Subject: A pair of myoelectric hands for our clinic catalogue

We supply orthopaedic clinics from a catalogue. For adults who have lost both hands we need a left and a right myoelectric hand, each with its battery box and two skin electrodes. We expect to sell 600 pairs a year.

Each arm gives two muscle signals, one to open and one to close. The tips must open at least 75 mm, close within 1.5 s, and pinch with at least 70 N between the thumb and the first two fingers. A hand must carry 1 kg at a fingertip and keep its grip without current. If the battery is flat, a helper must be able to prise the hand open without damaging it. The wearer turns the hand at the wrist by pushing it, at least 135° each way, and it must stay put under that 1 kg.

The hand has to fill a five-finger cosmetic glove: at most 170 mm from the rear of the wrist fitting to the fingertips, and 85 mm across. The whole set, for both arms, may weigh 900 g.

Our forearm sockets are fixed. Their wrist ring takes a fitting 48 mm in diameter and 19.5 mm deep, with open room behind it and four M3 screws at 90°, 14.3 mm from its rear. The battery recess is 86 by 43 mm and 16 mm deep. Each electrode window takes 29 by 19 mm, with 12 mm of depth behind the skin face; behind the 5 mm wall the room is 50 mm long. The clinics' chargers are for 7.4 V lithium packs, and one charge must last 10 hours' wear. The electrodes live in sweat, and whatever touches skin must pass ISO 10993.

We mill, turn, print plastics and assemble electronics ourselves. Regular suppliers cast, forge, mould plastics and rubber, cut gears, form sheet and wire, sinter, laminate carbon fibre, heat-treat and plate.

**Design reasoning**

**What two muscles and one glove ask for**

1. **The pinch sizes the drive.** The fingertips lie about 79 mm from their pivot and the thumb tip 59 mm from its own. Near closure the thumb turns 0.95 times as fast as the fingers. A 70 N pinch therefore needs 70 × (0.079 + 0.95 × 0.059) = 9.5 N m at the fingers. Carrying 1 kg at a fingertip needs only 9.81 × 0.079 = 0.8 N m.

2. **One motor moves everything.** Two signals can only say "open" and "close", so separately driven digits would have no signals of their own. A second drive for the thumb would add another 27 g motor, a gear train and a motor bridge to each hand. Instead a link swings the thumb against the fingers.

3. **The drive lies across the palm.** It is 52 mm long. Laid along the forearm, it would have only 44 mm between the base and the finger pivot, and would need bevel gears. Across the palm its shaft is parallel to the finger pivot, and spur gears do.

**A 17 mm motor that must pinch with 70 N**

4. **Ratio.** Three planetary stages of 4.5, a wheel pair of 3 and a sector pair of 67/9 give 2,035 to 1.
   - Peak: 8.4 mN m × 2,035 × 0.62 efficiency = 10.6 N m, or about 79 N at the tips.
   - Lasting: 3.2 mN m gives 4.0 N m. Apart from 30 ms at each reversal, the peak is needed only at the end of a closing.
   - Speed: 13,500 rpm gives 40° a second, so the 44.4° stroke takes 1.1 s.

5. **The last pinion is small.** Its shaft stands 14 mm from the drive, whose shell has a radius of 10.3 mm. Nine teeth of module 0.6 reach 3.52 mm, which leaves 0.18 mm. The same pinion in module 0.8 would hit the shell. The tooth force is 10.6 / 0.0201 = 527 N, so the sector gets a 17.3 mm face, and both parts are case-hardened 16MnCr5.

**Holding without current, yielding when forced**

6. **Roller backlock.** A self-locking worm passes at most half its power. In place of one planetary stage it would cut the pinch to some 45 N, and more ratio would cost closing time. Instead, six rollers wedge at 8° between a cam and a hardened ring behind the last carrier. The carrier's dogs free them when the motor turns.

7. **Slip clutch.** The backlock ring sits in a tolerance ring that slips at 0.75 N m, above the 0.56 N m of a full grip. The planetary ring gear is keyed to it, so a knock turns the whole block and does not spin the motor up.

**Fingers, thumb and frame**

8. **Bars under soft covers.** The digits are 3 mm plates of 7075. With 80 N on one tip, the long bar sees 80 × 57 = 4,600 N mm on a section of 3 × 9.4²/6 = 44 mm³, about 105 MPa. PVC covers fill the glove's fingers and thumb; the model has no cover for its palm yet.

9. **Ring and little finger only steady the grip.** They hang from the middle finger on two hardened stainless brackets, so the finger pivot need only span index and middle finger.

10. **Two 2.5 mm plates of 6061 carry the pivots.** Posts of 5 mm span them, so each pivot is held at both ends. The drive shell's nose sits in a groove of the side plate and lines up both bushes of the output pinion. The thumb's arm leaves each plate in a 12 mm radius, because a grip spreads the arms there.

**Wrist, power and skin**

11. **Friction wrist.** A disc spring presses the base on an acetal ring with 280 N. Two rubbing faces, at mean radii of 18.5 and 6.8 mm, hold 280 × 0.025 × 0.18 = 1.3 N m. One kilogram 50 mm off the axis needs 0.5 N m. A pin in an arc groove stops the turn at 155° each way, so the leads through the hollow stud cannot wind up.

12. **Battery.** Two 0.65 Ah cells hold 4.8 Wh. I assume a mean of 0.25 W a hand, or 2.5 Wh in 10 hours.

13. **Electrodes.** Three contacts of 316 stainless and the ABS face round them touch the skin. A welded seam, an O-ring on the gain knob and potting round the lead keep sweat out.

14. **Leads.** The motor lead is gripped by a silicone sleeve before it enters the stud, so wrist twist does not reach the motor's tags. The signal, power and charging plugs have different tongues.

**How the pieces are made, for 1,200 hands a year**

- Plates, bars, link, the two plain carriers and brackets: laser-cut, then reamed where pins and bushes sit. Frame plates are bent soft at a 5 mm inside radius and then aged.
- Cup, bases, shell, holder, lock ring, last carrier, pins and bushes: turned. Flats and lugs are milled.
- Gears: hobbed. The planetary ring has one tooth form right through, so one broach cuts it.
- Sector blocks: milled and hobbed, one for each hand.
- Covers, battery box and electrodes: injection moulded, with draft.
- Electrode contacts: metal injection moulded.
- Pivot caps and electrode pegs: moulded rubber.
- Bought: motors, cells, switches, plugs, rollers, tolerance rings, disc springs, dowels and screws.

**Order of building**

1. Press bushes, pins and suns into their seats.
2. Fill the drive shell from the open end, with the output pinion entering through the nose, and screw in the holder with its motor.
3. Fix drive and pivot posts to the drive plate, and dowel the plate to the base.
4. Add the pinion shaft, slide the digits onto the posts and into mesh, and add the wheel.
5. Close the frame with the side plate.
6. Bolt on the outer fingers, then fit cup, wrist friction and control board.
7. Snap on the motor cap, plug in the harness and close the lid.

For service, the battery pack unlatches, all leads unplug from the control board, and the motor leaves with its holder.

**Checked against the brief**

- Opening 75 mm: met. It is 90 mm at the buffer, and about 85 mm after the controller backs 3° off.
- Closing in 1.5 s: 1.1 s calculated; to be tested on a low pack.
- Pinch 70 N: 79 N calculated with an assumed efficiency; to be tested. The thumb's tip stands opposite the index finger alone, so the middle finger presses only on an object wide enough to reach it; on anything narrower the two-finger pinch is **missed**. Before release the thumb bar needs a tip broad enough to face both fingers, yet slim enough for the glove's thumb; the twist on bar and sleeve has to be worked out, and each hand may need its own thumb. Below 6.4 V the controller lowers the closing current, and the pinch falls with it.
- 1 kg, held without current: to be tested. It needs 0.8 N m at the fingers, and the clutch slips at 0.75 × 3 × 67/9 = 16.8 N m, before friction.
- Prising open without damage: **missed**. The clutch slips at an estimated 160 N between the tips. The drive plate's edge has an estimated 205 MPa at a full pinch, and twice that is beyond the yield of 6061-T6. The hand opens, but the frame may bend, and a finger caught as the battery dies stays under up to 79 N and can be hurt. Before release a lever must be added that uncouples the fingers from the backlock, by hand through the glove and under a full grip; its place and strength have to be worked out, and it will cost room in the palm and some of the 110 g left. The model does not yet have this lever or the broader thumb tip.
- Wrist 135°: met, 155°. Staying put: 1.3 N m against 0.5; to be tested.
- Length 170 mm: met, 151 mm open, over the lid's dome.
- Width 85 mm: met, 73 mm over pivot caps and little finger.
- Filling the glove: not shown. A palm cover has to be drawn and tried in the glove.
- Mass 900 g: not shown. The estimate of 790 g leaves out the levers, the palm covers, the broader thumb tips, and what the stronger brackets and rivets and the wider wheels add; their mass has to be worked out.
- Wrist ring, battery recess and electrode windows: met. The cup is 48 mm in diameter and 19.5 mm deep, with four M3 threads 14.3 mm from its rear. The box is 85 by 42.4 mm and 15.4 mm deep (limit 86 by 43 by 16) over its curved face, from which switch and lamp stand out. The electrode is 29 by 19 mm, 10.6 mm deep (limit 12) and 44 mm long over its pegs (limit 50).
- 7.4 V: met, 2 × 3.7 V. The chargers' plug and current have still to be asked of the buyer. Ten hours: to be tested, since it rests on the assumed mean power.
- Sweat and ISO 10993: to be tested.

Weak spots still open: the ring finger's bracket and rivets yield at an estimated 80 N on that fingertip alone, which is less than the 10.6 / 0.0715 = 148 N that the motor can give. Both must be made stronger, also for the little finger, which loads them on a longer lever. The wheel's teeth work at an estimated 1,700 MPa of contact pressure, and case-hardened steel endures about 1,500. They need a face of some 3.2 mm instead of 2.5, and then their life needs a test.

design.py (build123d, millimetres) builds the pieces and their assembly, and ends with product, the parts list, where each made piece names the folder of its shop programs. Its other words: bodies: what moves as one, the first standing still; joins: how the copies of a body hold; joints: a tree, each at 0 in the pose drawn; stops: copies that meet at the end of a range; loops: pins that close a linkage; couples: gears, screws, belts and cables; springs: their two ends; cables: drawn only; order: each copy with the way it comes from, and how far; show: about six seconds of the product at work; stands: false if it is held, hung or bolted down; mounted: what a wall, door or bench holds; part_of: the larger machine; yearly: how many are made in a year; spec: the ratings, loads, sizes and flows of such a product; drives: what moves each axis; tools: tool points with their payload; tolerances: datums, sizes and fits that matter, by piece. Part 1 of 4:

FILE: design.py
"""A left and a right myoelectric hand, each with its battery box and two electrodes.

In a hand, x runs from the rear of the wrist cup to the fingers and y toward the palm; a "level" is
measured across the palm toward the little finger. Handed pieces are drawn for the left hand.
"""
from functools import cache
from math import acos, asin, atan2, copysign, cos, degrees, dist, hypot, pi, radians, sin, tan

from build123d import *


LOW = (Align.CENTER, Align.CENTER, Align.MIN)
HIGH = (Align.CENTER, Align.CENTER, Align.MAX)
RUN, PRESS, SOFT_PRESS = 0.04, 0.02, 0.2  # off a running shaft, on a pressed one, off the bore of a soft cap
# On the seats of the shell bush and the finger bushes, and of the thumb sleeve, which the link tilts; their bores are reamed to size after pressing
BUSH_PRESS, SLEEVE_PRESS = 0.03, 0.04
DRAFT = 1
K_FACTOR = 0.38


def polar(radius, angle, centre=(0, 0)):
    return centre[0] + radius * cos(radians(angle)), centre[1] + radius * sin(radians(angle))


def bearing(start, end):
    return degrees(atan2(end[1] - start[1], end[0] - start[0]))


def half_section(*corners):
    """(radius, z) points of a turned piece, from corners (diameter, z) or (diameter, z, chamfer)."""
    spots, points = [Vector(c[0] / 2, c[1]) for c in corners], []
    for i, (corner, spot) in enumerate(zip(corners, spots)):
        sides = [spots[i - 1], spots[(i + 1) % len(spots)]]
        points += [spot + (side - spot).normalized() * corner[2] for side in sides] if corner[2:] else [spot]
    return [(p.X, p.Y) for p in points]


def tube(outer, bore, length, chamfer=0.2):
    return half_section((bore, 0), (outer, 0, chamfer), (outer, length, chamfer), (bore, length))


def flanged_bush(outer, bore, length, flange, thick):
    """The flange lies under z = 0, the sleeve over it."""
    return half_section((bore, -thick, 0.3), (flange, -thick, 0.2), (flange, 0), (outer, 0), (outer, length, 0.3), (bore, length))


# ---------------------------------------------------------------- gears
PRESSURE_ANGLE, BACKLASH = 20, 0.03
SUN_GEAR, PLANET_GEAR, RING_GEAR = (0.3, 16, 0.15), (0.3, 20, -0.15), (0.3, 56, -0.15)  # module, teeth, shift
RING_BORE, RING_ROOT = 16.3, 17.5
OUTPUT_GEAR, WHEEL_GEAR = (0.5, 14, 0.2), (0.5, 42, -0.2)
PINION_GEAR, SECTOR_GEAR = (0.6, 9, 0.6), (0.6, 67, -0.6)
TIP_CUT = {PINION_GEAR: 0.14}  # the addendum is shortened, for a tip land of 0.4 modules
STAGE_RATIO, PLANET_RATIO = 1 + RING_GEAR[1] / SUN_GEAR[1], RING_GEAR[1] / PLANET_GEAR[1]
WHEEL_RATIO, SECTOR_RATIO = WHEEL_GEAR[1] / OUTPUT_GEAR[1], SECTOR_GEAR[1] / PINION_GEAR[1]
RATIO = STAGE_RATIO**3 * WHEEL_RATIO * SECTOR_RATIO
SQUARE, SQUARE_CORNER, SQUARE_PLAY = 3.2, 0.5, 0.07  # joins the lock cam to the output pinion
SPLINE_D, SPLINE_BORE, SPLINE_ROOT, SPLINE_PLAY = 6.2, 5.1, 6.4, 0.05  # the wheel sits on the pinion's own teeth, which are turned down there
INNER_TEETH = {RING_GEAR: (RING_BORE, RING_ROOT, BACKLASH), PINION_GEAR: (SPLINE_BORE, SPLINE_ROOT, SPLINE_PLAY)}


def centres(a, b):
    return a[0] * (a[1] + b[1]) / 2


def tip_diameter(gear):
    return gear[0] * (gear[1] + 2 + 2 * gear[2]) - 2 * TIP_CUT.get(gear, 0)


# ---------------------------------------------------------------- axes in the hand
DRIVE = (36, 0)
COUNTER = (DRIVE[0] + centres(OUTPUT_GEAR, WHEEL_GEAR), 0)
KNUCKLE = polar(centres(PINION_GEAR, SECTOR_GEAR), -48, COUNTER)
THUMB = (63, 22.3)
FINGERS_OPEN, FINGERS_CLOSED = -16, 28.4
KNUCKLE_CRANK, THUMB_TAIL, LINK_LENGTH = 12, 12.6, 36.5
WRIST_SWING = 155

# ---------------------------------------------------------------- wrist
CUP_D, CUP_LENGTH, CUP_BORE, CUP_WELL = 48, 19.5, 44.4, 28
BOARD_SEAT, INSULATOR_T, BULKHEAD, FRICTION_FACE = 6.4, 0.5, 13.8, 16.8
SOCKET_SCREW_AT, SOCKET_THREAD = 14.3, 6.5
LID_SCREWS = [polar(18, 45), polar(18, 225)]
STOP_RADIUS, STOP_GROOVE, STOP_DEPTH, STOP_PIN = 12.5, 3.5, 1.7, (3, 6)
STOP_PIN_HOLE, WIRE_BUSH_BORE = STOP_PIN[0] - PRESS, 3.7
STOP_ARC = WRIST_SWING - degrees((STOP_GROOVE - STOP_PIN[0]) / 2 / STOP_RADIUS)
STUD_D, STUD_PITCH, STUD_BORE, STUD_HEAD, STUD_LENGTH, STUD_THREAD = 8, 0.75, 4.5, (11, 1.2), 14.4, 5.2
STUD_SEAT = STUD_D + 1.5 * PRESS
WRIST_BUSH_D, FRICTION_T, FRICTION_RING = 11, 1, (44, 30)
SHIM_T, WRIST_NUT = 0.5, (11, 2)
DISC_SPRING, SPRING_GAP = (16, 8.2, 0.6, 1.05), 0.85  # outside, bore, thickness, free height; set to 280 N, the wrist holds 1.3 N m
LID_T, LID_WALL, DOME_D, DOME_H, LID_HOLE, LID_BOSS, LID_FLOOR = 1.2, 1.2, 15, 2.4, 6, 6.6, 1.5
CONTROL_BOARD_D, CONTROL_BOARD_HOLE, CONTROL_BOARD_T = 43.4, 6, 1
BOARD_HOLES, BOARD_HOLE_D = [(x, -y) for x, y in LID_SCREWS], 2.2
PAD_PITCH, MOTOR_PLUG_AT = 2.4, (9, 0)
# The leads of the opening electrode, the closing electrode and the battery end in Pico-EZmate plugs, 5 wide at most, which pass the lid's hole
HARNESS_SOCKETS, SOCKET_PITCH = [((0, 8), 0), ((0, -8), 180), ((-7.4, 0), 90)], 1.2
CUP_SECTION = half_section(
    (CUP_BORE, 0, 0.3), (CUP_D, 0, 0.4), (CUP_D, CUP_LENGTH, 0.3), (CUP_BORE, CUP_LENGTH, 0.3), (CUP_BORE, FRICTION_FACE),
    (WRIST_BUSH_D, FRICTION_FACE), (WRIST_BUSH_D, BULKHEAD, 0.3), (CUP_WELL, BULKHEAD), (CUP_WELL, BOARD_SEAT, 0.4), (CUP_BORE, BOARD_SEAT))
WRIST_BUSH_SECTION = flanged_bush(WRIST_BUSH_D - RUN, STUD_D + 0.1, FRICTION_FACE - BULKHEAD, 16, FRICTION_T)

# ---------------------------------------------------------------- frame
PLATE_T, PLATE_BEND, PLATE_BLEND = 2.5, 5, 4  # the blend rounds the side plate's corners beside its bulge
SIDE_LEVEL, DRIVE_LEVEL = -27.5, 6  # undersides of the two plates
SIDE_INNER, DRIVE_TOP = SIDE_LEVEL + PLATE_T, DRIVE_LEVEL + PLATE_T
BASE_FACE, BASE_D, BASE_RIM, BASE_SPIGOT, BASE_CONE = 21.3, 47.4, 1.5, 44, 30
BASE_BACK = BASE_FACE - FRICTION_FACE - FRICTION_T
SIDE_REAR, SIDE_EDGES, SIDE_BULGE, SIDE_ARM = 28.3, (-9.6, 14.4), 12.4, 11.2
SIDE_SCREWS = [(31.8, -6.5), (31.8, 11.3)]
DOWEL, SHORT_DOWEL = 2, 4
DOWEL_HOLE = DOWEL - PRESS
PILOT_GROOVE, PILOT_DEPTH = (10.2, 6.2), 0.9  # round the output bush; the nose of the drive shell sits in it and lines up the two bushes
JOGGLE, JOGGLE_FROM, JOGGLE_TO = 2.7, 14, 19.8  # along the thumb arm
LUG_T, LUG_END, LUG_STEP = 2.7, 34, (4.8, 2.5)
LUG_NOTCH, LUG_MOUTH = (8.6, 30.7), (9.8, 33)  # width, from: room for the nose of the drive shell
EAR_T, EAR_END, EAR_SPAN = 3.5, 26.1, (5.4, 15.8)
EAR_SCREWS = [(23.9, -13), (23.9, 13)]
EAR_DOWELS = [(23.9, -7.4), (23.9, 7.4)]  # they set the drive plate on the base
DOWEL_SLOT = (2.4, DOWEL + RUN / 2)  # the second dowel only clocks the plate, in a slot that points at the first
DRIVE_REAR, DRIVE_HALF, ARM_END, WIRE_NOTCH = BASE_FACE + 0.2, 15.5, 4.6, (2.7, 4.4)  # the cut edge stays clear of the base
CRANK, CRANK_FROM, CRANK_TO, CRANK_WIDTHS = 15.8, 18.5, 26.8, (15, 10.4)  # along the cranked arm
# A grip spreads the two arms of each plate, so the thumb's arm leaves it in a wide curve; the crank's is milled after forming
CROTCH_BLEND, CRANK_CROTCH = 12, (13, -8)  # its radius; where the edges of crank and knuckle's arm would meet
CROTCH_STOCK, CRANK_STOCK = 2, 9  # the curve is cut from so much more width: of an arm, and of the crank's first bend
FLANGE_SCREWS = [polar(12.4, a) for a in (28, 127, 233, 332)]
TOOLING_HOLES, TOOLING_HOLE_D = [(51, -14), (55, -10)], 1.5  # in the knuckle's arm
# A pivot is a post between the plates: a screw draws its collar into a recess of the drive plate, and a nut holds its spigot in the side plate
PIVOT_D, PIVOT_THREAD, PIVOT_MOUTH = 5, 5.6, 3
PIVOT_COLLAR, PIVOT_SUNK, PIVOT_PROUD = 6.6, 0.8, 0.3
PIVOT_SPIGOT, PIVOT_STUD = (3.5, 1.6), (3, 5.5)  # diameter, and length from the shoulder
M3_NUT = (3, 5.5, 2.4)  # ISO 4032: thread, flats, height
SHAFT_JOURNAL, SHAFT_BUSH, OUTPUT_JOURNAL, OUTPUT_BUSH = 3, 4, 2, 3.5
SINK, SUNK_HEAD = {1.6: 3.6, 2.5: 5.5}, {1.6: 3, 2.5: 4.7}  # ISO 15065 countersinks, and the ISO 7046 heads in them
SIDE_ANGLE, CRANK_ANGLE = bearing(COUNTER, THUMB), bearing(DRIVE, THUMB)
SIDE_CROTCH = SIDE_ANGLE - degrees(asin((SIDE_ARM / 2 + CROTCH_BLEND) / (SIDE_BULGE + CROTCH_BLEND)))  # where the curve leaves the side plate's bulge
BASE_BLANK = 63
BASE_SECTION = half_section(
    (STUD_D, -BASE_BACK), (BASE_SPIGOT, -BASE_BACK, 0.3), (BASE_SPIGOT, -BASE_RIM), (BASE_D, -BASE_RIM, 0.2), (BASE_D, 0),
    (BASE_BLANK, (BASE_BLANK - BASE_D) / 2 * tan(radians(BASE_CONE))), (BASE_BLANK, LUG_END - BASE_FACE), (STUD_D, LUG_END - BASE_FACE))
STUD_SECTION = half_section(
    (STUD_BORE, -STUD_LENGTH, 0.3), (STUD_D, -STUD_LENGTH, 0.5), (STUD_D, STUD_THREAD - STUD_LENGTH), (STUD_D, -BASE_BACK - 0.3),
    (STUD_SEAT, -BASE_BACK), (STUD_SEAT, -STUD_HEAD[1]), (STUD_HEAD[0] - 0.8, -STUD_HEAD[1]), (STUD_HEAD[0] - 0.8, 0, 0.2), (STUD_BORE, 0, 0.6))
SHAFT_END = SHAFT_JOURNAL - 1.5 * RUN  # the thin bush closes by half of this play as it is pressed in
SHAFT_BUSH_SECTION = tube(SHAFT_BUSH + 1.5 * PRESS, SHAFT_JOURNAL, PLATE_T)
OUTPUT_END = OUTPUT_JOURNAL - RUN - 1.5 * PRESS  # it runs even if its bush closes by the whole interference
OUTPUT_BUSH_SECTION = tube(OUTPUT_BUSH + 1.5 * PRESS, OUTPUT_JOURNAL, PLATE_T)

# ---------------------------------------------------------------- drive, in levels; all gears and the backlock are greased
SHELL_D, SHELL_SPIGOT, SHELL_BORE, SHELL_END, SHELL_FLOOR = 20.6, 21.5, 19, -21.7, 2.2
FLANGE_R, FLANGE_HALF, FLANGE_REAR, FLANGE_TOP = 14.7, 12.2, 9.7, DRIVE_TOP + 2.5
NOSE_D, NOSE_BORE, NOSE_END, WHEEL_ROOM = PILOT_GROOVE[0] - RUN / 2, 8.5, SIDE_INNER - PILOT_DEPTH + 0.2, 22.6  # the nose is cut open toward the wheel
HOLDER_THREAD, HOLDER_PITCH, THREAD_FROM, THREAD_TO, HOLDER_TOP, HOLDER_FLOOR = 20, 0.5, 7, 9.6, 20.5, 1.5
HOLDER_STOP, STOP_TOP = 21.2, FLANGE_TOP + 0.8  # this shoulder seats on the shell, so that the holder leaves the ring gear free
THREAD_RELIEF = (19.3, THREAD_TO, FLANGE_TOP)  # grooves: diameter, from, to
COLLAR_RINGS = [(19.3, STOP_TOP + k * 1.1, STOP_TOP + k * 1.1 + 0.6) for k in range(4)]
SPANNER_SLOT = (2, 0.8)  # across the holder's rim, under the cap
# Slip clutch: the lock ring sits in a tolerance ring, and the ring gear is keyed to it and free in the shell. All that the drive gives or takes passes
# this one seat, and the forces that free the rollers stay inside it. A full grip puts 0.56 N m on it, and it slips at 0.75: under about 160 N between
# the tips, or a knock, backlock and planets then turn as one block, and the motor is not spun up through them.
LOCK_LEVEL, CLUTCH_BORE, CLUTCH_H, CLUTCH_TORQUE = SHELL_END + SHELL_FLOOR, 18, 4.3, 0.75
LOCK_D, LOCK_BORE, LOCK_H, TOLERANCE_RING = 17, 14, 4.2, (4, 0.15, 18)  # width, strip, waves
CROWN_D, CROWN_BORE, CROWN_FROM, CROWN_TO = 18.8, 15.2, 4.5, 5.7  # the lock ring's crown, round the last carrier
KEY_SLOT, RING_TANG, RING_END_PLAY = 4, (3.9, 1.2), 0.15  # two tangs of the ring gear stand in a slot across the crown
# Backlock: each lobe of the cam has two ramps, and a spring keeps a roller wedged on each, so that it holds both ways without running back.
# A dog first pushes the trailing roller out of its wedge, then drives the lobe.
ROLLER, WEDGE, LOBES, CAM_RAMP, CAM_LOBE = (2, 4), 8, (60, 180, 300), 15, 29  # from a lobe's middle: the ramp's normal, the lobe's side
ROLLER_TRACK = (LOCK_BORE - ROLLER[0]) / 2
CAM_FLAT = ROLLER_TRACK * cos(radians(WEDGE)) - ROLLER[0] / 2
CAM_CREST, CAM_ROOT, CAM_FILLET, CAM_H = 4.85, 3.1, 1.05, 4
DOG_D, DOG_BORE, DOG_HALF, DOG_H = 13.4, 8.4, 26, 4.1
CAM_LAG = LOBES[0] - CAM_LOBE - DOG_HALF  # lost motion of the backlock
ROLLER_FREED = CAM_LOBE - degrees(asin(ROLLER[0] / 2 / ROLLER_TRACK))
ROLLERS = [polar((CAM_FLAT + ROLLER[0] / 2) / cos(radians(ROLLER_FREED - CAM_RAMP)), -ROLLER_FREED), polar(ROLLER_TRACK, CAM_RAMP + WEDGE)]  # about a lobe, after closing
LOCK_SPRING, LOCK_SPRING_OUT = (0.2, 1.8, 5, 3.1), 0.25  # wire, outside, coils, free length: 0.4 N on a wedged roller
LOCK_SPRING_FITTED = dist(*ROLLERS) - ROLLER[0]
RING_LEVEL, STAGE_PITCH, THRUST_WASHER = LOCK_LEVEL + CLUTCH_H, 4.2, (18.8, 7, 0.2)  # the washer keeps the fastest planets off the motor's screws
HOLDER_LEVEL = RING_LEVEL + 3 * STAGE_PITCH + THRUST_WASHER[2]
RING_LENGTH = CLUTCH_H + 3 * STAGE_PITCH - CROWN_TO - RING_END_PLAY
CARRIER_D, CARRIER_T, PLANET_W, PLANET_BORE, SUN_W, SUN_STUB = 14.8, 1.5, 2.4, 2.1, 2.6, 3
PLANET_PINS = [polar(centres(SUN_GEAR, PLANET_GEAR), a) for a in (60, 180, 300)]
MOTOR_D, MOTOR_LENGTH, MOTOR_BOSS, MOTOR_SHAFT, MOTOR_SCREWS = 17, 24, 6, 2, [(0, -5.5), (0, 5.5)]
MOTOR_LEVEL, MOTOR_SCREW_SUNK = HOLDER_LEVEL + HOLDER_FLOOR, 0.1
MOTOR_FLAT, BOND = 0.7, 0.03  # the pinion slides onto the shaft's flat and is bonded, so that no press loads the motor's bearings
TERMINALS, TERMINAL_H = [(-3, -2.5), (-3, 2.5)], 1.6
CAP_D, CAP_LEVEL, CAP_TOP, CAP_T, CAP_WINDOW = 22.2, 16, 26.2, 1.1, (3.4, 3.6)
CAP_SLOT = 2.4  # from the window down to the rim, so that the cap goes on and off over the lead
CAP_GROOVE, CAP_BEAD = (19.2, 18.1, 19.3), 19.3  # diameter, from, to: the cap's bead snaps into it
LEAD_SLEEVE, LEAD_SLEEVE_X, MOTOR_WIRE_D = (WIRE_NOTCH[0], 4, 5), BASE_FACE + WIRE_NOTCH[0] / 2, 0.9  # squeezed in the plate's notch, it keeps the wrist's twist off the motor's tags
OUTPUT_D, SHELL_BUSH = 5, 6.5
WHEEL_LEVEL, WHEEL_W = SIDE_INNER + 0.2, 2.5
SHAFT_NECK, THRUST_BOSS = 4, 0.3
SHELL_SECTION = half_section(
    (SHELL_BUSH, SHELL_END), (NOSE_BORE, SHELL_END), (NOSE_BORE, NOSE_END), (NOSE_D, NOSE_END, 0.2), (NOSE_D, SHELL_END),
    (SHELL_D, SHELL_END, 0.5), (SHELL_D, DRIVE_LEVEL - 0.5), (SHELL_SPIGOT - RUN, DRIVE_LEVEL),
    (SHELL_SPIGOT - RUN, DRIVE_TOP), (2 * FLANGE_R + 2, DRIVE_TOP), (2 * FLANGE_R + 2, FLANGE_TOP), (HOLDER_THREAD, FLANGE_TOP),
    (HOLDER_THREAD, THREAD_FROM - 0.3), (HOLDER_THREAD - HOLDER_PITCH, THREAD_FROM - 0.3), (HOLDER_THREAD - HOLDER_PITCH, DRIVE_LEVEL - 0.1),
    (SHELL_BORE, DRIVE_LEVEL - 0.4), (SHELL_BORE, RING_LEVEL), (CLUTCH_BORE, RING_LEVEL), (CLUTCH_BORE, LOCK_LEVEL), (SHELL_BUSH, LOCK_LEVEL))
HOLDER_SECTION = half_section(
    (MOTOR_BOSS + 0.1, HOLDER_LEVEL), (SHELL_BORE - RUN, HOLDER_LEVEL, 0.3), (SHELL_BORE - RUN, THREAD_FROM), (HOLDER_THREAD, THREAD_FROM + 0.5),
    (HOLDER_THREAD, THREAD_TO), (THREAD_RELIEF[0], THREAD_TO), (THREAD_RELIEF[0], FLANGE_TOP), (HOLDER_STOP, FLANGE_TOP), (HOLDER_STOP, STOP_TOP),
    *[corner for d, low, high in (*COLLAR_RINGS, CAP_GROOVE) for corner in ((HOLDER_THREAD, low), (d, low), (d, high), (HOLDER_THREAD, high))][1:],
    (HOLDER_THREAD, HOLDER_TOP, 0.4), (MOTOR_D + 0.2, HOLDER_TOP, 0.3), (MOTOR_D + 0.2, MOTOR_LEVEL), (MOTOR_BOSS + 0.1, MOTOR_LEVEL))
SHELL_BUSH_SECTION = tube(SHELL_BUSH + BUSH_PRESS, OUTPUT_D, SHELL_FLOOR)
LOCK_RING_SECTION = half_section((LOCK_BORE, 0), (LOCK_D, 0, 0.3), (LOCK_D, CROWN_FROM), (CROWN_D, CROWN_FROM), (CROWN_D, CROWN_TO),
                                 (CROWN_BORE, CROWN_TO), (CROWN_BORE, LOCK_H), (LOCK_BORE, LOCK_H))
RING_SECTION = half_section((RING_BORE, -RING_TANG[1]), (SHELL_BORE - RUN, -RING_TANG[1], 0.2), (SHELL_BORE - RUN, RING_LENGTH, 0.2), (RING_BORE, RING_LENGTH))
LOCK_CARRIER_SECTION = half_section((0, -DOG_H), (DOG_D, -DOG_H), (DOG_D, 0), (CARRIER_D, 0), (CARRIER_D, CARRIER_T), (0, CARRIER_T))
SUN_SEAT = SUN_STUB + 1.5 * PRESS
SUN_SECTION = half_section((0, -SUN_W), (tip_diameter(SUN_GEAR), -SUN_W), (tip_diameter(SUN_GEAR), 0), (SUN_SEAT, 0), (SUN_SEAT, CARRIER_T, 0.2), (0, CARRIER_T))
OUTPUT_TEETH = (WHEEL_LEVEL - 0.1, SHELL_END - 0.1)
OUTPUT_SQUARE = (LOCK_LEVEL + 0.1, LOCK_LEVEL + 0.1 + CAM_H)
OUTPUT_SECTION = half_section(
    (0, SIDE_LEVEL + 0.1), (OUTPUT_END, SIDE_LEVEL + 0.1, 0.3), (OUTPUT_END, OUTPUT_TEETH[0]),
    (tip_diameter(OUTPUT_GEAR), OUTPUT_TEETH[0]), (tip_diameter(OUTPUT_GEAR), OUTPUT_TEETH[1]), (OUTPUT_D - RUN, OUTPUT_TEETH[1]),
    (OUTPUT_D - RUN, OUTPUT_SQUARE[0] - 0.4), (SHAFT_NECK, OUTPUT_SQUARE[0]), (SHAFT_NECK, OUTPUT_SQUARE[1], 0.3), (0, OUTPUT_SQUARE[1]))
PINION_SPLINE = (SIDE_INNER + 0.1 + THRUST_BOSS, WHEEL_LEVEL + WHEEL_W)
PINION_TEETH = (PINION_SPLINE[1], DRIVE_LEVEL - 0.5)
PINION_SECTION = half_section(
    (0, SIDE_LEVEL + 0.1), (SHAFT_END, SIDE_LEVEL + 0.1, 0.3), (SHAFT_END, SIDE_INNER + 0.1), (SHAFT_BUSH, SIDE_INNER + 0.1), (SHAFT_BUSH, PINION_SPLINE[0]),
    (SPLINE_D, PINION_SPLINE[0], 0.3), (SPLINE_D, PINION_TEETH[0]), (tip_diameter(PINION_GEAR), PINION_TEETH[0]), (tip_diameter(PINION_GEAR), PINION_TEETH[1]),
    (SHAFT_BUSH, PINION_TEETH[1]), (SHAFT_BUSH, DRIVE_LEVEL - 0.1), (SHAFT_END, DRIVE_LEVEL - 0.1),
    (SHAFT_END, DRIVE_TOP - 0.1, 0.3), (0, DRIVE_TOP - 0.1))

# ---------------------------------------------------------------- digits, each about its pivot
BAR_T, FINGER_PITCH = 3, 18.5
INDEX, MIDDLE, RING, LITTLE = (-20.5 + k * FINGER_PITCH for k in range(4))  # middles of the bars
BAR_GAP, HALF_BAR = FINGER_PITCH - BAR_T, BAR_T / 2
# At each knuckle and at the tip: the edge that the cover leaves open, the edge that it wraps, its width.
LONG_JOINTS = [((36.6, 4.5), (39.4, -4.5), 10.6), ((61.5, 17.5), (65.5, 12.5), 9.6), ((69.3, 32), (73.8, 32), 8.4)]
RING_JOINTS = [((34.6, 3.7), (36.6, -3.7), 10.6), ((55.5, 13.5), (58.7, 9), 10.6), ((64.2, 26.5), (68.6, 26.5), 10.2)]
LITTLE_JOINTS = [((33.8, 3.7), (35.4, -3.7), 10.6), ((50.8, 9.3), (53.7, 4.3), 10.6), ((59.3, 20.7), (63.7, 20.7), 10.2)]
THUMB_JOINTS = [((41.9, 10.1), (38.5, 4), 11), ((59.5, -1.8), (54, -3), 10)]
LONG_ROOT, SHORT_ROOT = [(23.5, 4.5), (18, 7.5), (2, 7.5)], [(20.5, 3.7), (16.2, 5.6), (0, 5.6)]
ROOT_R, SHORT_ROOT_R = 5.5, 4.6
THUMB_HEEL, THUMB_BROW, TAIL_R = (3.6, 8.9), (8.3, -3.4), 5
COVER_FROM = {"index": 6, "middle": 30.5, "ring": 27.5, "little": 29}
COVER_BACK, COVER_LIP, COVER_PULL, THUMB_PULL = 2.8, 6.2, 120, 85
THUMB_NOTCH, NOTCH_FLARE, INDEX_RELIEF = ((3, 3.4), 7), 2, 19.5
DOME_HOLE, DOME_FLARE = 8.4, 9.8  # a 5.5 socket, 8 outside, reaches the dome nut through this dimple
RIVETS = [(9.8, 0), (20.2, 0)]
BRACKET_BEND = 1.5  # inner radius, in thicknesses
UPPER_T, UPPER_WEB, LOWER_T, LOWER_WEB = 1, 6, 1.5, 5.4
BRACKET_W, BRACKET_END, BRACKET_FOOT, BRACKET_JOG = 7, 23.7, 25.5, (1, 6, 9)
LOWER_WIDE = 10  # over its bends and web, which the outer fingers twist
FINGER_DOWEL = (21.5, 0)  # it clocks the lower bracket on the middle finger, flush with both
BLOCK_R, BLOCK_EDGES, BLOCK_HUB, BLOCK_WALL, SECTOR_TEETH = 18.8, (-4.6, 7.4), 5.2, 2.2, 12
RIM_FROM, RIM_TOP = 12.5, DRIVE_LEVEL - 1.5  # beyond this chord the toothed rim runs on past the middle bar, for a face of 17
SECTOR_PHASE = 18 * 360 / SECTOR_GEAR[1]  # its first tooth
SECTOR_SPAN = (SECTOR_PHASE - 2.5, SECTOR_PHASE + (SECTOR_TEETH - 1) * 360 / SECTOR_GEAR[1] + 2.5)
LINK_T, LINK_W, LINK_EYES, LINK_PIN, LINK_POCKET = 5, 5.6, (9.4, 8), 5, 6.2
LINK_LEVEL = INDEX + BAR_T / 2 + 1
BLOCK_H = RIM_TOP - INDEX - BAR_T / 2
BUSH_D, BUSH_LENGTH, BUSH_FLANGE, SLEEVE_D, SLEEVE_SEAT, END_PLAY = 6.5, 7, 9, 8, 7, 0.1
CRANK_LEVEL = DRIVE_LEVEL - CRANK
PIVOT_CAP = (8.2, 5)
KNUCKLE_PIN, KNUCKLE_SPIGOT, KNUCKLE_THREAD = LINK_PIN, 2, (4, 5.5)
KNUCKLE_SLOT = (4.3, 4)  # the bush locates a long bar, and the pin drives it by the flanks of this slot, which points at the bush
# When the hand is open, the link meets a buffer in the end of a rib of the block; 3 degrees further the rib itself backs it up
OPEN_STOP, BUFFER, BUFFER_PROUD = (22.5, 4.2), (4, 6), 0.8  # how far along the link, and the rib's radius; diameter and length
BUFFER_SEAT = BUFFER[0] - SOFT_PRESS
INDEX_BUSH_SECTION = flanged_bush(BUSH_D + BUSH_PRESS, PIVOT_D, BUSH_LENGTH, BUSH_FLANGE, INDEX - BAR_T / 2 - SIDE_INNER - END_PLAY)
MIDDLE_BUSH_SECTION = flanged_bush(BUSH_D + BUSH_PRESS, PIVOT_D, BUSH_LENGTH, BUSH_FLANGE, DRIVE_LEVEL - PIVOT_PROUD - MIDDLE - BAR_T / 2 - END_PLAY)
THUMB_SLEEVE_SECTION = flanged_bush(SLEEVE_SEAT + SLEEVE_PRESS, PIVOT_D, BAR_T + 0.2, SLEEVE_D, CRANK_LEVEL - PIVOT_PROUD - INDEX - BAR_T / 2 - END_PLAY)
SPACER_SECTION = tube(5, 2.7, BAR_GAP)
KNUCKLE_BODY, KNUCKLE_SEAT, KNUCKLE_END = KNUCKLE_PIN - RUN, KNUCKLE_PIN + PRESS, KNUCKLE_SLOT[1] - 1.5 * RUN
KNUCKLE_TOP = BAR_GAP + KNUCKLE_SPIGOT
KNUCKLE_PIN_SECTION = half_section(  # its seat is pressed into the block, and the nuts draw the two bars against its shoulders
    (0, -KNUCKLE_SPIGOT - KNUCKLE_THREAD[0]), (3, -KNUCKLE_SPIGOT - KNUCKLE_THREAD[0], 0.4), (3, -KNUCKLE_SPIGOT), (KNUCKLE_END, -KNUCKLE_SPIGOT, 0.2),
    (KNUCKLE_END, 0), (KNUCKLE_BODY, 0), (KNUCKLE_BODY, LINK_POCKET), (KNUCKLE_SEAT, LINK_POCKET + 0.3), (KNUCKLE_SEAT, BAR_GAP),
    (KNUCKLE_END, BAR_GAP), (KNUCKLE_END, KNUCKLE_TOP, 0.2), (3, KNUCKLE_TOP),
    (3, KNUCKLE_TOP + KNUCKLE_THREAD[1], 0.4), (0, KNUCKLE_TOP + KNUCKLE_THREAD[1]))
CLIP_GROOVE = (3.2, LINK_T + 1.1, 0.65)  # DIN 6799, size 3.2
# The tail pin is pushed in up to its collar, and the lip of its hollow end is flared into the countersink behind the bar
TAIL_SEAT, TAIL_SINK, TAIL_COLLAR, TAIL_HOLLOW = 5, 5.6, (8, 0.9), (3.8, 1.2)
TAIL_SHANK = TAIL_SEAT + PRESS / 2


def tail_pin_section(*end):
    """end: the corners of the lip, from the hollow outward."""
    journal, (groove, low, width), floor = LINK_PIN - RUN, CLIP_GROOVE, TAIL_HOLLOW[1] - BAR_T
    return half_section((0, floor), (TAIL_HOLLOW[0], floor), *end, (TAIL_SHANK, 0), (TAIL_COLLAR[0], 0), (*TAIL_COLLAR, 0.1), (journal, TAIL_COLLAR[1]), (journal, low),
                        (groove, low), (groove, low + width), (journal, low + width), (journal, 8, 0.3), (0, 8))


def pivot_section(length):
    """The drive plate's underside lies at z = 0, the side plate's inner face at -length."""
    spigot, collar, step, end = PIVOT_SPIGOT[0] - RUN / 2, PIVOT_COLLAR - RUN, -length - PIVOT_SPIGOT[1], -length - PIVOT_STUD[1]
    return half_section((0, end), (PIVOT_STUD[0], end, 0.3), (PIVOT_STUD[0], step), (spigot, step + 0.25), (spigot, -length), (PIVOT_D - RUN, -length, 0.15),
                        (PIVOT_D - RUN, -PIVOT_PROUD), (collar, -PIVOT_PROUD), (collar, PIVOT_SUNK, 0.1), (0, PIVOT_SUNK))


FINGER_PIVOT, THUMB_PIVOT = DRIVE_LEVEL - SIDE_INNER, CRANK_LEVEL - SIDE_INNER - JOGGLE

# ---------------------------------------------------------------- ultrasonic welds
# The half that lies in the welder's nest is moulded with a ridge all round, which melts against the other and spreads to a bead
WELD_RIDGE, WELD_BEAD, WELD_PLAY = (0.6, 0.33), (1, 0.1), 0.1  # width and height of each; the play of the step that locates the halves

# ---------------------------------------------------------------- battery box
CROWN, CROWN_R = 1, 160  # the face is curved to the forearm, and meets z = 0 at the sides of the pack
FLANGE_X, FLANGE_W, FLANGE_CORNER, FLANGE_T = (-39, 46), 42.4, 5, 2
PACK, PACK_WALL, PACK_PLAY, PACK_LID_T = (58, 36, 11.4), 1.2, 0.2, 1.2
PACK_RIM, PACK_TONGUE = 1.5, (1.2, 1)  # the lid lies on the rim, and two tongues locate it
BOX_WALL, BOX_DEPTH, BOX_X = 1.5, 14.4, (-33.8, 45)
LATCH_W, LATCH_T, LATCH_GAP, BARB_W, BARB, BARB_AT = 26, 1.15, 1.65, 12, 0.75, -1.9
LATCH_X = -PACK[0] / 2 - LATCH_GAP - LATCH_T
LATCH_KNEE, LATCH_ROOT, LATCH_LEAN = -4.9, -9.4, 9.5
SHUT_OFF = 4  # the sides of the latch lean by this angle, on which the mould closes beside it
PACK_CORNER, PACK_MOUTH_CORNER, PACK_BLEND, BAY_BLEND = 1, 0.9, 0.65, BOX_WALL / 2  # the blends round the floors of pack and bay into their walls
PACK_SPRUE, SPRUE_AT, SPRUE_DIMPLE = 2, (0, 8), (5, 0.6)  # the case is gated on its underside, and the floor of the bay is dimpled under the vestige
PACK_HEEL, BAY_FLARE, PACK_SWING = (0.7, 3), 0.55, 16  # the pack hooks in at the switch end and swings down: heel and bay make room for that
NAIL_RECESS, NAIL_NICK, BOX_RIBS = (3, 0.4), (0.5, 10, 0.8), (-12, -4, 4, 12)
SWITCH_AT, SWITCH_BODY, SWITCH_KNOB, SWITCH_TRAVEL = (39.5, 0), (5.6, 11.6, 5), (4, 4, 5), 3.6
SWITCH_PINS = [(0, y) for y in (3, 0, -3, 5.6, -5.6)]  # the throw for on, the common, the throw for off, and the two legs of the frame
SWITCH_PIN, SWITCH_PIN_HOLE = (0.8, 0.4, 2.6), 1.2
LAMP_AT, LAMP_LEGS, SWITCH_SCREWS = (34.4, 14.4), 2.54, [(39.8, -11.5), (39.8, 11.5)]
SWITCH_BOARD, SWITCH_BOARD_X, SWITCH_BOARD_TOP, SWITCH_SCREW_HOLE = (11.4, 34.6, 1), 37, -6.5, 2.4
BOX_PADS_X, BOX_LEADS = 33.2, (7.6, -7.6)  # the leads to the hand and from the charger
CELL, CELL_EDGE, CELL_X, MODULE, MODULE_X = (47, 30, 4.2), 0.8, 3.6, (6, 30, 2.6), -23.6
CONTACT_BLOCK, CONTACT_PITCH = (5, 10, 2.6), 5

# ---------------------------------------------------------------- electrode, its skin face at z = 0
ELECTRODE, ELECTRODE_CORNER, ELECTRODE_WALL, ELECTRODE_BEVEL, ELECTRODE_RIM = (29, 19, 10.6), 4.6, 1.4, 2, 1.5
FACE_T, FACE_FLANGE, FACE_BLEND, ELECTRODE_BLEND = 2, 1.2, 0.8, 2  # the case stands on the flange of the face, round its step
# The contacts are soldered to the bare board by their tinned stems. It is then washed, lacquered, and bedded in epoxy on the face, whose windows the contacts fill.
CONTACT, CONTACT_STEM, CONTACT_SHOULDER = (4.8, 14, 1.4), 2, (2.8, 0.4)
CONTACT_BACK = FACE_T - CONTACT_SHOULDER[1]
CONTACTS = [(k * 8.4, 0) for k in (-1, 0, 1)]
AMPLIFIER, AMPLIFIER_CORNER = (25.4, 15.4, 0.8), 2.8
AMPLIFIER_TOP = FACE_T + AMPLIFIER[2]
KNOB_AT, KNOB_D, GAIN_SWING, TRIMMER = (4.2, 0), 6.2, 125, (3.6, 3.8, 1)
KNOB_SEAL, KNOB_GLAND, KNOB_BOSS = (6, 1.5), (8.6, 1.8), (11.2, 2.8)  # the O-ring is squeezed by a fifth, and goes in with silicone grease
SEAL_LEAD, SEAL_LEAD_ANGLE, SEAL_LEAD_BLEND = 1, 18, 0.2  # the knob's end and the gland's mouth lead the ring in
SEAL_RAMP = 2 * SEAL_LEAD * tan(radians(SEAL_LEAD_ANGLE))
KNOB_GATE = 3.6  # a flat on the collar keeps the gate off the gland
PEG_D, PEG_LENGTH, PEG_FOOT, PEG_Z, POCKET_WALL = 3.6, 7.5, (4, 3.2, 3.4), 8.2, 1.1
# The lead's bare end goes through the case before it is soldered; sealant then fills its well
LEAD_SLOT, LEAD_SLOT_X, LEAD_WELL, LEAD_BED, LEAD_PADS_X, WIRE_D = (2.2, 4.4), -7.4, 3, (5.4, 0.25), -4.2, 1.1

# ---------------------------------------------------------------- in-line plugs, from the cable's end
NECK, BOOT, BOOT_LIP, HOUSING = (6.4, 5.2, 4), (11.6, 9.6, 5.6), (1, 0.3), (11, 5, 3.8)
# Each tongue is too wide or too thick for the other kinds of socket, and two cut corners let it in one way up
SIGNAL_TONGUE, POWER_TONGUE, CHARGE_TONGUE, TONGUE_LENGTH, TONGUE_KEY = (3.8, 1.8), (3, 2.6), (3.4, 2.2), 8, 0.7
BOOT_END = NECK[0] + BOOT[0]
# Pins: 1 signal, 2 ground and 3 +5 V for an electrode; 1 plus and 2 ground for power and charging
PIN_ONE = 1  # with the cut corners up, pin 1 lies on the +y side of a plug and on the -y side of a socket

# ---------------------------------------------------------------- ties behind the holes take the pull off the solder joints
TIE = (0.9, 1.8, 2.6)  # strap, width, head
HARNESS_TIE_Z, ELECTRODE_TIE_Z, BOX_TIE_X, BOX_LEAD_Z = 0.3, ELECTRODE[2] - LEAD_WELL - TIE[1] / 2 - 0.1, 42.3, 2 - BOX_DEPTH


# ================================================================ shapes that several pieces share
def turned(section):
    with BuildPart() as part:
        with BuildSketch(Plane.XZ):
            Polygon(*section, align=None)
        revolve(axis=Axis.Z)
    return part.part


def tapped(d, pitch, thread, depth):
    core = d - pitch
    return turned(half_section((0, 0), (d, 0), (d, -thread), (core, -thread), (core, -depth), (0, -depth - 0.3 * core)))


def countersunk_hole(hole, mouth, depth):
    """Down from z = 0."""
    return turned(half_section((0, 0), (mouth, 0), (hole, (hole - mouth) / 2), (hole, -depth), (0, -depth)))


def sunk(d, depth, deeper=0):
    """The clearance hole of a countersunk screw."""
    return countersunk_hole(d + 0.2, SINK[d] + 2 * deeper, depth)


def flank(gear, inner=False):
    """(radius, angle from the middle) along a tooth's side, from root to tip; in a ring, along a gap's side."""
    module, teeth, shift = gear
    angle, pitch = radians(PRESSURE_ANGLE), module * teeth / 2
    base = pitch * cos(angle)
    root, tip, play = pitch - (1.25 - shift) * module, tip_diameter(gear) / 2 + 0.03, -BACKLASH
    if inner:
        bore, bottom, play = INNER_TEETH[gear]
        root, tip = bore / 2 - 0.05, bottom / 2
    thick = pi / 2 + 2 * shift * tan(angle) + play / module
    start = max(base, root)
    radii = [root] * (root < base) + [start, (2 * start + tip) / 3, tip]
    rolls = [acos(min(base / r, 1)) for r in radii]
    return [(r, degrees(thick / teeth + tan(angle) - angle - tan(roll) + roll)) for r, roll in zip(radii, rolls)]


@cache
def tooth_gaps(gear, inner=False, count=None):
    """What the hob or the broach takes out. A tooth is centred on +X; in a ring, a gap."""
    pitch = 360 / gear[1]
    one = [polar(r, a) for r, a in flank(gear, inner)]
    other = [polar(r, -a if inner else pitch - a) for r, a in flank(gear, inner)]
    with BuildSketch() as gap:
        with BuildLine():
            ThreePointArc(*one[-3:])
            ThreePointArc(*other[-3:])
            Polyline(*one[-3::-1], *other[:-2])
            Polyline(one[-1], *[polar(tip_diameter(gear) / 2 + 0.3, pitch / 2)] * (not inner), other[-1])
        make_face()
    with BuildSketch() as gaps:
        with PolarLocations(0, count or gear[1], 0, pitch * (count or gear[1])):
            add(gap.sketch)
    return gaps.sketch


def gear_sketch(gear):
    gaps = tooth_gaps(gear)
    with BuildSketch() as teeth:
        Circle(tip_diameter(gear) / 2)
        add(gaps, mode=Mode.SUBTRACT)
    return teeth.sketch


def toothed(section, gear, start, end, square=None):
    """A turned blank with hobbed teeth, and a milled square between two heights."""
    gaps = tooth_gaps(gear)
    with BuildPart() as part:
        add(turned(section))
        with BuildSketch(Plane.XY.offset(start)):
            add(gaps)
        extrude(amount=end - start, mode=Mode.SUBTRACT)
        if square:
            with BuildSketch(Plane.XY.offset(square[0])):
                Circle(SHAFT_NECK)
                Rectangle(SQUARE - SQUARE_PLAY, SQUARE - SQUARE_PLAY, mode=Mode.SUBTRACT)
            extrude(amount=square[1] - square[0], mode=Mode.SUBTRACT)
    return part.part


def inner_teeth_sketch(gear):
    """The bore that the broach leaves."""
    gaps = tooth_gaps(gear, inner=True)
    with BuildSketch() as bore:
        Circle(INNER_TEETH[gear][0] / 2)
        add(gaps)
    return bore.sketch


def bore_sketch(d, flat=None):
    """A round, with a flat toward +x if its distance is given."""
    with BuildSketch() as bore:
        Circle(d / 2)
        if flat:
            with Locations((flat + d / 2, 0)):
                Rectangle(d, d, mode=Mode.SUBTRACT)
    return bore.sketch


def slot_sketch(spot, size, angle):
    with BuildSketch() as slot:
        with Locations(spot):
            SlotOverall(*size, rotation=angle)
    return slot.sketch


def square_sketch():
    with BuildSketch() as square:
        RectangleRounded(SQUARE, SQUARE, SQUARE_CORNER)
    return square.sketch


def spur_wheel(gear, width, bore):
    teeth = gear_sketch(gear)
    with BuildPart() as part:
        with BuildSketch():
            add(teeth)
            add(bore, mode=Mode.SUBTRACT)
        extrude(amount=width)
    return part.part


def develop(path, thick, radius):
    """From corners (x, z) on the sheet's middle: the bends as (from, to, angle) in the flat, and where the flat ends."""
    x, bends, setback = path[0][0], [], 0
    for before, corner, after in zip(path, path[1:], path[2:]):
        angle = (bearing(corner, after) - bearing(before, corner) + 180) % 360 - 180
        x += dist(before, corner) - setback
        setback = (radius + thick / 2) * tan(radians(abs(angle) / 2))
        allowance = radians(abs(angle)) * (radius + K_FACTOR * thick)
        bends.append((x - setback, x - setback + allowance, angle))
        x = bends[-1][1]
    return bends, x + dist(*path[-2:]) - setback


def folded(strip, bends, thick, radius):
    """A strip along X, from z = 0 to its thickness, with its bends made."""
    place, start, lengths = Location(), -100, []
    for begin, end, angle in [*bends, (100, 100, 0)]:
        flat = extrude(strip & Pos((start + begin) / 2, 0) * Rectangle(begin - start, 100), thick, (0, 0, 1))
        lengths.append(place * flat)
        if angle:
            centre = (begin, 0, thick + radius if angle > 0 else -radius)
            lengths.append(place * revolve(flat.faces().sort_by(Axis.X)[-1], Axis(centre, (0, -angle, 0)), abs(angle)))
            place = place * Pos(centre) * Rot(0, -angle, 0) * Pos(centre).inverse() * Pos(begin - end, 0)
        start = end
    return lengths[0].fuse(*lengths[1:]).clean()


def seen_from(origin, angle, point):
    """A point of the hand, in the frame of a plate that is drawn along its arm."""
    return polar(dist(origin, point), bearing(origin, point) - angle)


def drafted(length, width, corner, start, end, x=0, taper=DRAFT):
    """A rounded block that has its sizes at z = start and narrows toward z = end."""
    with BuildPart() as block:
        with BuildSketch(Plane.XY.offset(start)):
            with Locations((x, 0)):
                RectangleRounded(length, width, corner)
        extrude(amount=end - start, taper=taper)
    return block.part


def weld_line(length, width, corner, level, welded):
    """Along a rounded rectangle: the ridge as it is moulded, or the bead that it melts to."""
    (base, high), taper = (WELD_BEAD, 0) if welded else (WELD_RIDGE, 40)
    return cut(*[drafted(length + k * base, width + k * base, corner + k * base / 2, level, level + high, taper=k * taper) for k in (1, -1)])


def peg(d, start, end, taper=DRAFT):
    """A round boss or core pin that has its diameter at z = start and narrows toward z = end."""
    return turned(half_section((0, start), (d, start), (d - 2 * abs(end - start) * tan(radians(taper)), end), (0, end)))


def cut(part, *tools):
    with BuildPart() as piece:
        add(part)
        for tool in tools:
            add(tool, mode=Mode.SUBTRACT)
    return piece.part


def mirrored(part, plane=Plane.XY):
    with BuildPart() as piece:
        add(mirror(part, plane, mode=Mode.PRIVATE))
    return piece.part


# ================================================================ wrist
def stop_groove():
    with BuildSketch() as groove:
        with BuildLine(mode=Mode.PRIVATE) as track:
            CenterArc((0, 0), STOP_RADIUS, -90 - STOP_ARC, 2 * STOP_ARC)
        SlotArc(track.line.edge(), STOP_GROOVE)
    return groove.sketch


def make_wrist_cup():
    groove, radial, axial = stop_groove(), tapped(3, 0.5, SOCKET_THREAD, 8), tapped(2, 0.4, 4.5, 6)
    with BuildPart() as cup:
        add(turned(CUP_SECTION))
        with BuildSketch(Plane.XY.offset(FRICTION_FACE)):
            add(groove)
        extrude(amount=-STOP_DEPTH, mode=Mode.SUBTRACT)
        for angle in range(0, 360, 90):
            add(Rot(0, 0, angle) * Pos(CUP_D / 2, 0, SOCKET_SCREW_AT) * Rot(0, 90, 0) * radial, mode=Mode.SUBTRACT)
        for spot in LID_SCREWS:
            add(Pos(*spot, BOARD_SEAT) * Rot(180, 0, 0) * axial, mode=Mode.SUBTRACT)
    return cup.part


LID_SEAT = BOARD_SEAT - INSULATOR_T - CONTROL_BOARD_T


def lid_wells():
    """The two screw wells."""
    return [Pos(*spot) * peg(4.6, -LID_T, LID_SEAT - LID_FLOOR) for spot in LID_SCREWS]

def make_cup_lid():
    rim, inner = CUP_D - 0.4, CUP_BORE - 0.2
    with BuildPart() as lid:
        with BuildSketch(Plane.XZ):
            with BuildLine():
                Polyline((DOME_D / 2, -LID_T), (rim / 2 - 0.1, -LID_T), (rim / 2, -0.1), (inner / 2, -0.1), (inner / 2 - 0.05, 2.5),
                         (inner / 2 - LID_WALL + 0.05, 2.5), (inner / 2 - LID_WALL, 0), (DOME_D / 2 - 0.6, 0), (LID_HOLE / 2, -DOME_H), (LID_HOLE / 2, -LID_T - DOME_H))
                RadiusArc((LID_HOLE / 2, -LID_T - DOME_H), (DOME_D / 2, -LID_T), -DOME_D * 0.7)
            make_face()
        revolve(axis=Axis.Z)
        for spot, well in zip(LID_SCREWS, lid_wells()):
            add(Pos(*spot) * peg(LID_BOSS + 0.4, 0, LID_SEAT))
            add(well, mode=Mode.SUBTRACT)
        with Locations(*LID_SCREWS):
            Cylinder(1.15, LID_SEAT, align=LOW, mode=Mode.SUBTRACT)
    return lid.part


def board_sketch(bore):
    with BuildSketch() as disc:
        Circle(CONTROL_BOARD_D / 2)
        Circle(bore / 2, mode=Mode.SUBTRACT)
        with Locations(*BOARD_HOLES):
            Circle(BOARD_HOLE_D / 2, mode=Mode.SUBTRACT)
    return disc.sketch


def make_control_board():
    return plate(board_sketch(CONTROL_BOARD_HOLE), CONTROL_BOARD_T)


def make_board_insulator():
    return plate(board_sketch(CUP_WELL), INSULATOR_T)


def ring_sketch(outer, bore):
    with BuildSketch() as ring:
        Circle(outer / 2)
        Circle(bore / 2, mode=Mode.SUBTRACT)
    return ring.sketch


def plate(sketch, thick, start=0):
    with BuildPart() as part:
        with BuildSketch(Plane.XY.offset(start)):
            add(sketch)
        extrude(amount=thick)
    return part.part


def make_friction_ring():
    return plate(ring_sketch(*FRICTION_RING), FRICTION_T)


def make_friction_bush():
    return turned(WRIST_BUSH_SECTION)


def make_wrist_stud():
    return turned(STUD_SECTION)


# ================================================================ frame
# The base stands on z = 0, its face; its x is the level, reversed.
LUG_X = (-SIDE_INNER - LUG_T, -SIDE_INNER)
LUG_BLOCKS = [  # x from and to, y from and to, height
    *[(*LUG_X, *ends, top - BASE_FACE) for width, top in ((LUG_MOUTH[0], LUG_END), (LUG_NOTCH[0], LUG_MOUTH[1]))
      for ends in ((SIDE_EDGES[0], -width / 2), (width / 2, SIDE_EDGES[1]))],
    (*LUG_X, *SIDE_EDGES, LUG_NOTCH[1] - BASE_FACE),
    (LUG_X[0], -SIDE_LEVEL, *SIDE_EDGES, SIDE_REAR - 0.1 - BASE_FACE),
    (-DRIVE_TOP - EAR_T, -DRIVE_TOP, *EAR_SPAN, EAR_END - BASE_FACE),
    (-DRIVE_TOP - EAR_T, -DRIVE_TOP, -EAR_SPAN[1], -EAR_SPAN[0], EAR_END - BASE_FACE),
    (LUG_X[0] - LUG_STEP[0], -SIDE_LEVEL, *SIDE_EDGES, LUG_STEP[1])]


@cache
def make_left_base():
    with BuildPart() as base:
        Cylinder(BASE_D / 2, BASE_BACK, align=HIGH)
        for x0, x1, y0, y1, height in LUG_BLOCKS:
            with Locations((x0, y0)):
                Box(x1 - x0, y1 - y0, height, align=Align.MIN)
        add(turned(BASE_SECTION), mode=Mode.INTERSECT)
        Cylinder(STUD_HEAD[0] / 2, STUD_HEAD[1], align=HIGH, mode=Mode.SUBTRACT)
        with Locations((0, -STOP_RADIUS)):
            Cylinder(STOP_PIN_HOLE / 2, BASE_BACK, align=HIGH, mode=Mode.SUBTRACT)
        with BuildSketch(Plane.YZ.offset(LUG_X[0])):
            with Locations(*[(y, x - BASE_FACE) for x, y in SIDE_SCREWS]):
                Circle(2.5 / 2)
        extrude(amount=LUG_T, mode=Mode.SUBTRACT)
        with BuildSketch(Plane.YZ.offset(-DRIVE_TOP)):
            with Locations(*[(y, x - BASE_FACE) for x, y in EAR_SCREWS]):
                Circle(2.7 / 2)
            with Locations(*[(y, x - BASE_FACE) for x, y in EAR_DOWELS]):
                Circle(DOWEL_HOLE / 2)
        extrude(amount=-EAR_T, mode=Mode.SUBTRACT)
    return base.part


def make_right_base():
    return mirrored(make_left_base(), Plane.YZ)


def on_side(point):
    return seen_from(COUNTER, SIDE_ANGLE, point)


def on_crank(point):
    return seen_from(DRIVE, CRANK_ANGLE, point)


SIDE_BENDS, SIDE_EYE = develop([(0, 0), (JOGGLE_FROM, 0), (JOGGLE_TO, JOGGLE), (on_side(THUMB)[0], JOGGLE)], PLATE_T, PLATE_BEND)
CRANK_BENDS, CRANK_EYE = develop([(0, 0), (CRANK_FROM, 0), (CRANK_TO, -CRANK), (on_crank(THUMB)[0], -CRANK)], PLATE_T, PLATE_BEND)


def arm_sketch(stations, eye):
    """A flat arm along X through (x, width, stock toward the crotch) stations, that ends round its eye."""
    stations = [*stations, (eye, 2 * ARM_END, 0)]
    with BuildSketch() as arm:
        with BuildLine():
            Polyline(*[(x, width / 2) for x, width, _ in stations[::-1]], *[(x, -width / 2 - stock) for x, width, stock in stations])
            ThreePointArc((eye, -ARM_END), (eye + ARM_END, 0), (eye, ARM_END))
        make_face()
    return arm.sketch


def side_blank():
    """The flat part of the side plate, and its joggled thumb arm."""
    (root, knee, _), (ankle, foot, _) = SIDE_BENDS
    back, front = (on_side(polar(ARM_END, a, KNUCKLE)) for a in (-122, 28))
    with BuildSketch() as body:
        with BuildLine():
            Polyline(on_side(polar(SIDE_BULGE, 231, COUNTER)), on_side((SIDE_REAR, SIDE_EDGES[0])), on_side((SIDE_REAR, SIDE_EDGES[1])),
                     on_side((COUNTER[0] - 0.5, SIDE_EDGES[1])), (root, SIDE_ARM / 2), (root, -SIDE_ARM / 2 - CROTCH_STOCK), on_side(polar(SIDE_BULGE, SIDE_CROTCH, COUNTER)))
            ThreePointArc(*(on_side(polar(SIDE_BULGE, a, COUNTER)) for a in (SIDE_CROTCH, 0, -10)))
            Polyline(on_side(polar(SIDE_BULGE, -10, COUNTER)), on_side(polar(15, -27, COUNTER)), front)
            ThreePointArc(front, on_side(polar(ARM_END, -47, KNUCKLE)), back)
            Line(back, on_side(polar(SIDE_BULGE, -66, COUNTER)))
            ThreePointArc(*(on_side(polar(SIDE_BULGE, a, COUNTER)) for a in (-66, -100, 231)))
        make_face()
        for radius, angle in ((SIDE_BULGE, -10), (15, -27), (SIDE_BULGE, -66), (SIDE_BULGE, 231)):
            fillet(body.vertices().sort_by_distance(on_side(polar(radius, angle, COUNTER)))[0], PLATE_BLEND)
    return body.sketch, arm_sketch([(root - 1, SIDE_ARM - 1, 0), (root, SIDE_ARM, CROTCH_STOCK), (knee, SIDE_ARM, CROTCH_STOCK), (ankle, SIDE_ARM, 0), (foot, SIDE_ARM, 0)], SIDE_EYE)


def side_crotch():
    with BuildSketch() as crotch:
        with Locations(on_side(polar(SIDE_BULGE + CROTCH_BLEND, SIDE_CROTCH, COUNTER))):
            Circle(CROTCH_BLEND)
            Rectangle(CROTCH_BLEND, CROTCH_BLEND, align=Align.MIN)
    return crotch.sketch


@cache
def make_left_side_plate():
    body, arm = side_blank()
    arm, sink = folded(arm, SIDE_BENDS, PLATE_T, PLATE_BEND), Rot(180, 0, 0) * sunk(2.5, PLATE_T)
    groove, crotch = plate(ring_sketch(*PILOT_GROOVE), PILOT_DEPTH, PLATE_T - PILOT_DEPTH), side_crotch()
    with BuildPart() as side:
        add(plate(body, PLATE_T))
        add(arm)
        extrude(crotch, PLATE_T + JOGGLE, mode=Mode.SUBTRACT)
        for spot, d in ((COUNTER, SHAFT_BUSH), (DRIVE, OUTPUT_BUSH), (KNUCKLE, PIVOT_SPIGOT[0]), (THUMB, PIVOT_SPIGOT[0])):
            with Locations(on_side(spot)):
                Hole(d / 2)
        for spot in SIDE_SCREWS:
            add(Pos(*on_side(spot)) * sink, mode=Mode.SUBTRACT)
        add(Pos(*on_side(DRIVE)) * groove, mode=Mode.SUBTRACT)
    return side.part


def make_right_side_plate():
    return mirrored(make_left_side_plate())


def drive_blank():
    """The flat part of the drive plate, and its cranked arm."""
    (root, knee, _), (ankle, foot, _) = CRANK_BENDS
    wide, narrow = CRANK_WIDTHS
    back, front = (on_crank(polar(ARM_END, a, KNUCKLE)) for a in (-103, 38))
    notch_x, notch_y = BASE_FACE + WIRE_NOTCH[0], WIRE_NOTCH[1] / 2
    with BuildSketch() as body:
        with BuildLine():
            Polyline(back, *map(on_crank, [(DRIVE[0] + 4, -DRIVE_HALF), (DRIVE_REAR, -DRIVE_HALF), (DRIVE_REAR, -notch_y), (notch_x, -notch_y), (notch_x, notch_y),
                                           (DRIVE_REAR, notch_y), (DRIVE_REAR, DRIVE_HALF), (DRIVE[0] + 4, DRIVE_HALF)]),
                     (root, wide / 2), (root, -wide / 2 - CRANK_STOCK), front)
            ThreePointArc(front, on_crank(polar(ARM_END, -35, KNUCKLE)), back)
        make_face()
    arm = arm_sketch([(root - 1, wide - 1, 0), (root, wide, CRANK_STOCK), (knee, wide, CRANK_STOCK), (ankle, narrow, CROTCH_STOCK), (foot, narrow, CROTCH_STOCK)], CRANK_EYE)
    return body.sketch, arm


def drive_crotch():
    front, eye = on_crank(polar(ARM_END, 38, KNUCKLE)), (on_crank(THUMB)[0], -ARM_END)
    with BuildSketch() as crotch:
        Polygon(CRANK_CROTCH, front, (eye[0], front[1]), eye, align=None)
        fillet(crotch.vertices().sort_by_distance(CRANK_CROTCH)[0], CROTCH_BLEND)
    return crotch.sketch


def dowel_slot():
    """Its middle, size and angle."""
    first, second = map(on_crank, EAR_DOWELS)
    return second, DOWEL_SLOT, bearing(first, second)


@cache
def make_left_drive_plate():
    body, arm = drive_blank()
    arm, sink, slot = folded(arm, CRANK_BENDS, PLATE_T, PLATE_BEND), sunk(2.5, PLATE_T), plate(slot_sketch(*dowel_slot()), PLATE_T)
    crotch = drive_crotch()
    with BuildPart() as drive:
        add(plate(body, PLATE_T))
        add(arm)
        extrude(crotch, CRANK, both=True, mode=Mode.SUBTRACT)
        for spots, d in (([(0, 0)], SHELL_SPIGOT), ([on_crank(COUNTER)], SHAFT_BUSH), (map(on_crank, EAR_SCREWS), 2.5), ([on_crank(EAR_DOWELS[0])], DOWEL),
                         ([seen_from((0, 0), CRANK_ANGLE, s) for s in FLANGE_SCREWS], 1.6), (map(on_crank, TOOLING_HOLES), TOOLING_HOLE_D)):
            with Locations(*spots):
                Cylinder(d / 2, PLATE_T, align=LOW, mode=Mode.SUBTRACT)
        add(slot, mode=Mode.SUBTRACT)
        for spot, under in ((KNUCKLE, 0), (THUMB, -CRANK)):
            add(Pos(*on_crank(spot), under + PLATE_T) * sink, mode=Mode.SUBTRACT)
            with Locations((*on_crank(spot), under)):
                Cylinder(PIVOT_COLLAR / 2, PIVOT_SUNK, align=LOW, mode=Mode.SUBTRACT)
    return drive.part


def make_right_drive_plate():
    return mirrored(make_left_drive_plate())


def make_output_bush():
    return turned(OUTPUT_BUSH_SECTION)


def make_shaft_bush():
    return turned(SHAFT_BUSH_SECTION)


def pivot_pin(length):
    thread, mouth = tapped(2.5, 0.45, PIVOT_THREAD, PIVOT_THREAD + 1.5), countersunk_hole(2.5, PIVOT_MOUTH, 1)
    with BuildPart() as pin:
        add(turned(pivot_section(length)))
        with Locations((0, 0, PIVOT_SUNK)):
            add([thread, mouth], mode=Mode.SUBTRACT)
    return pin.part
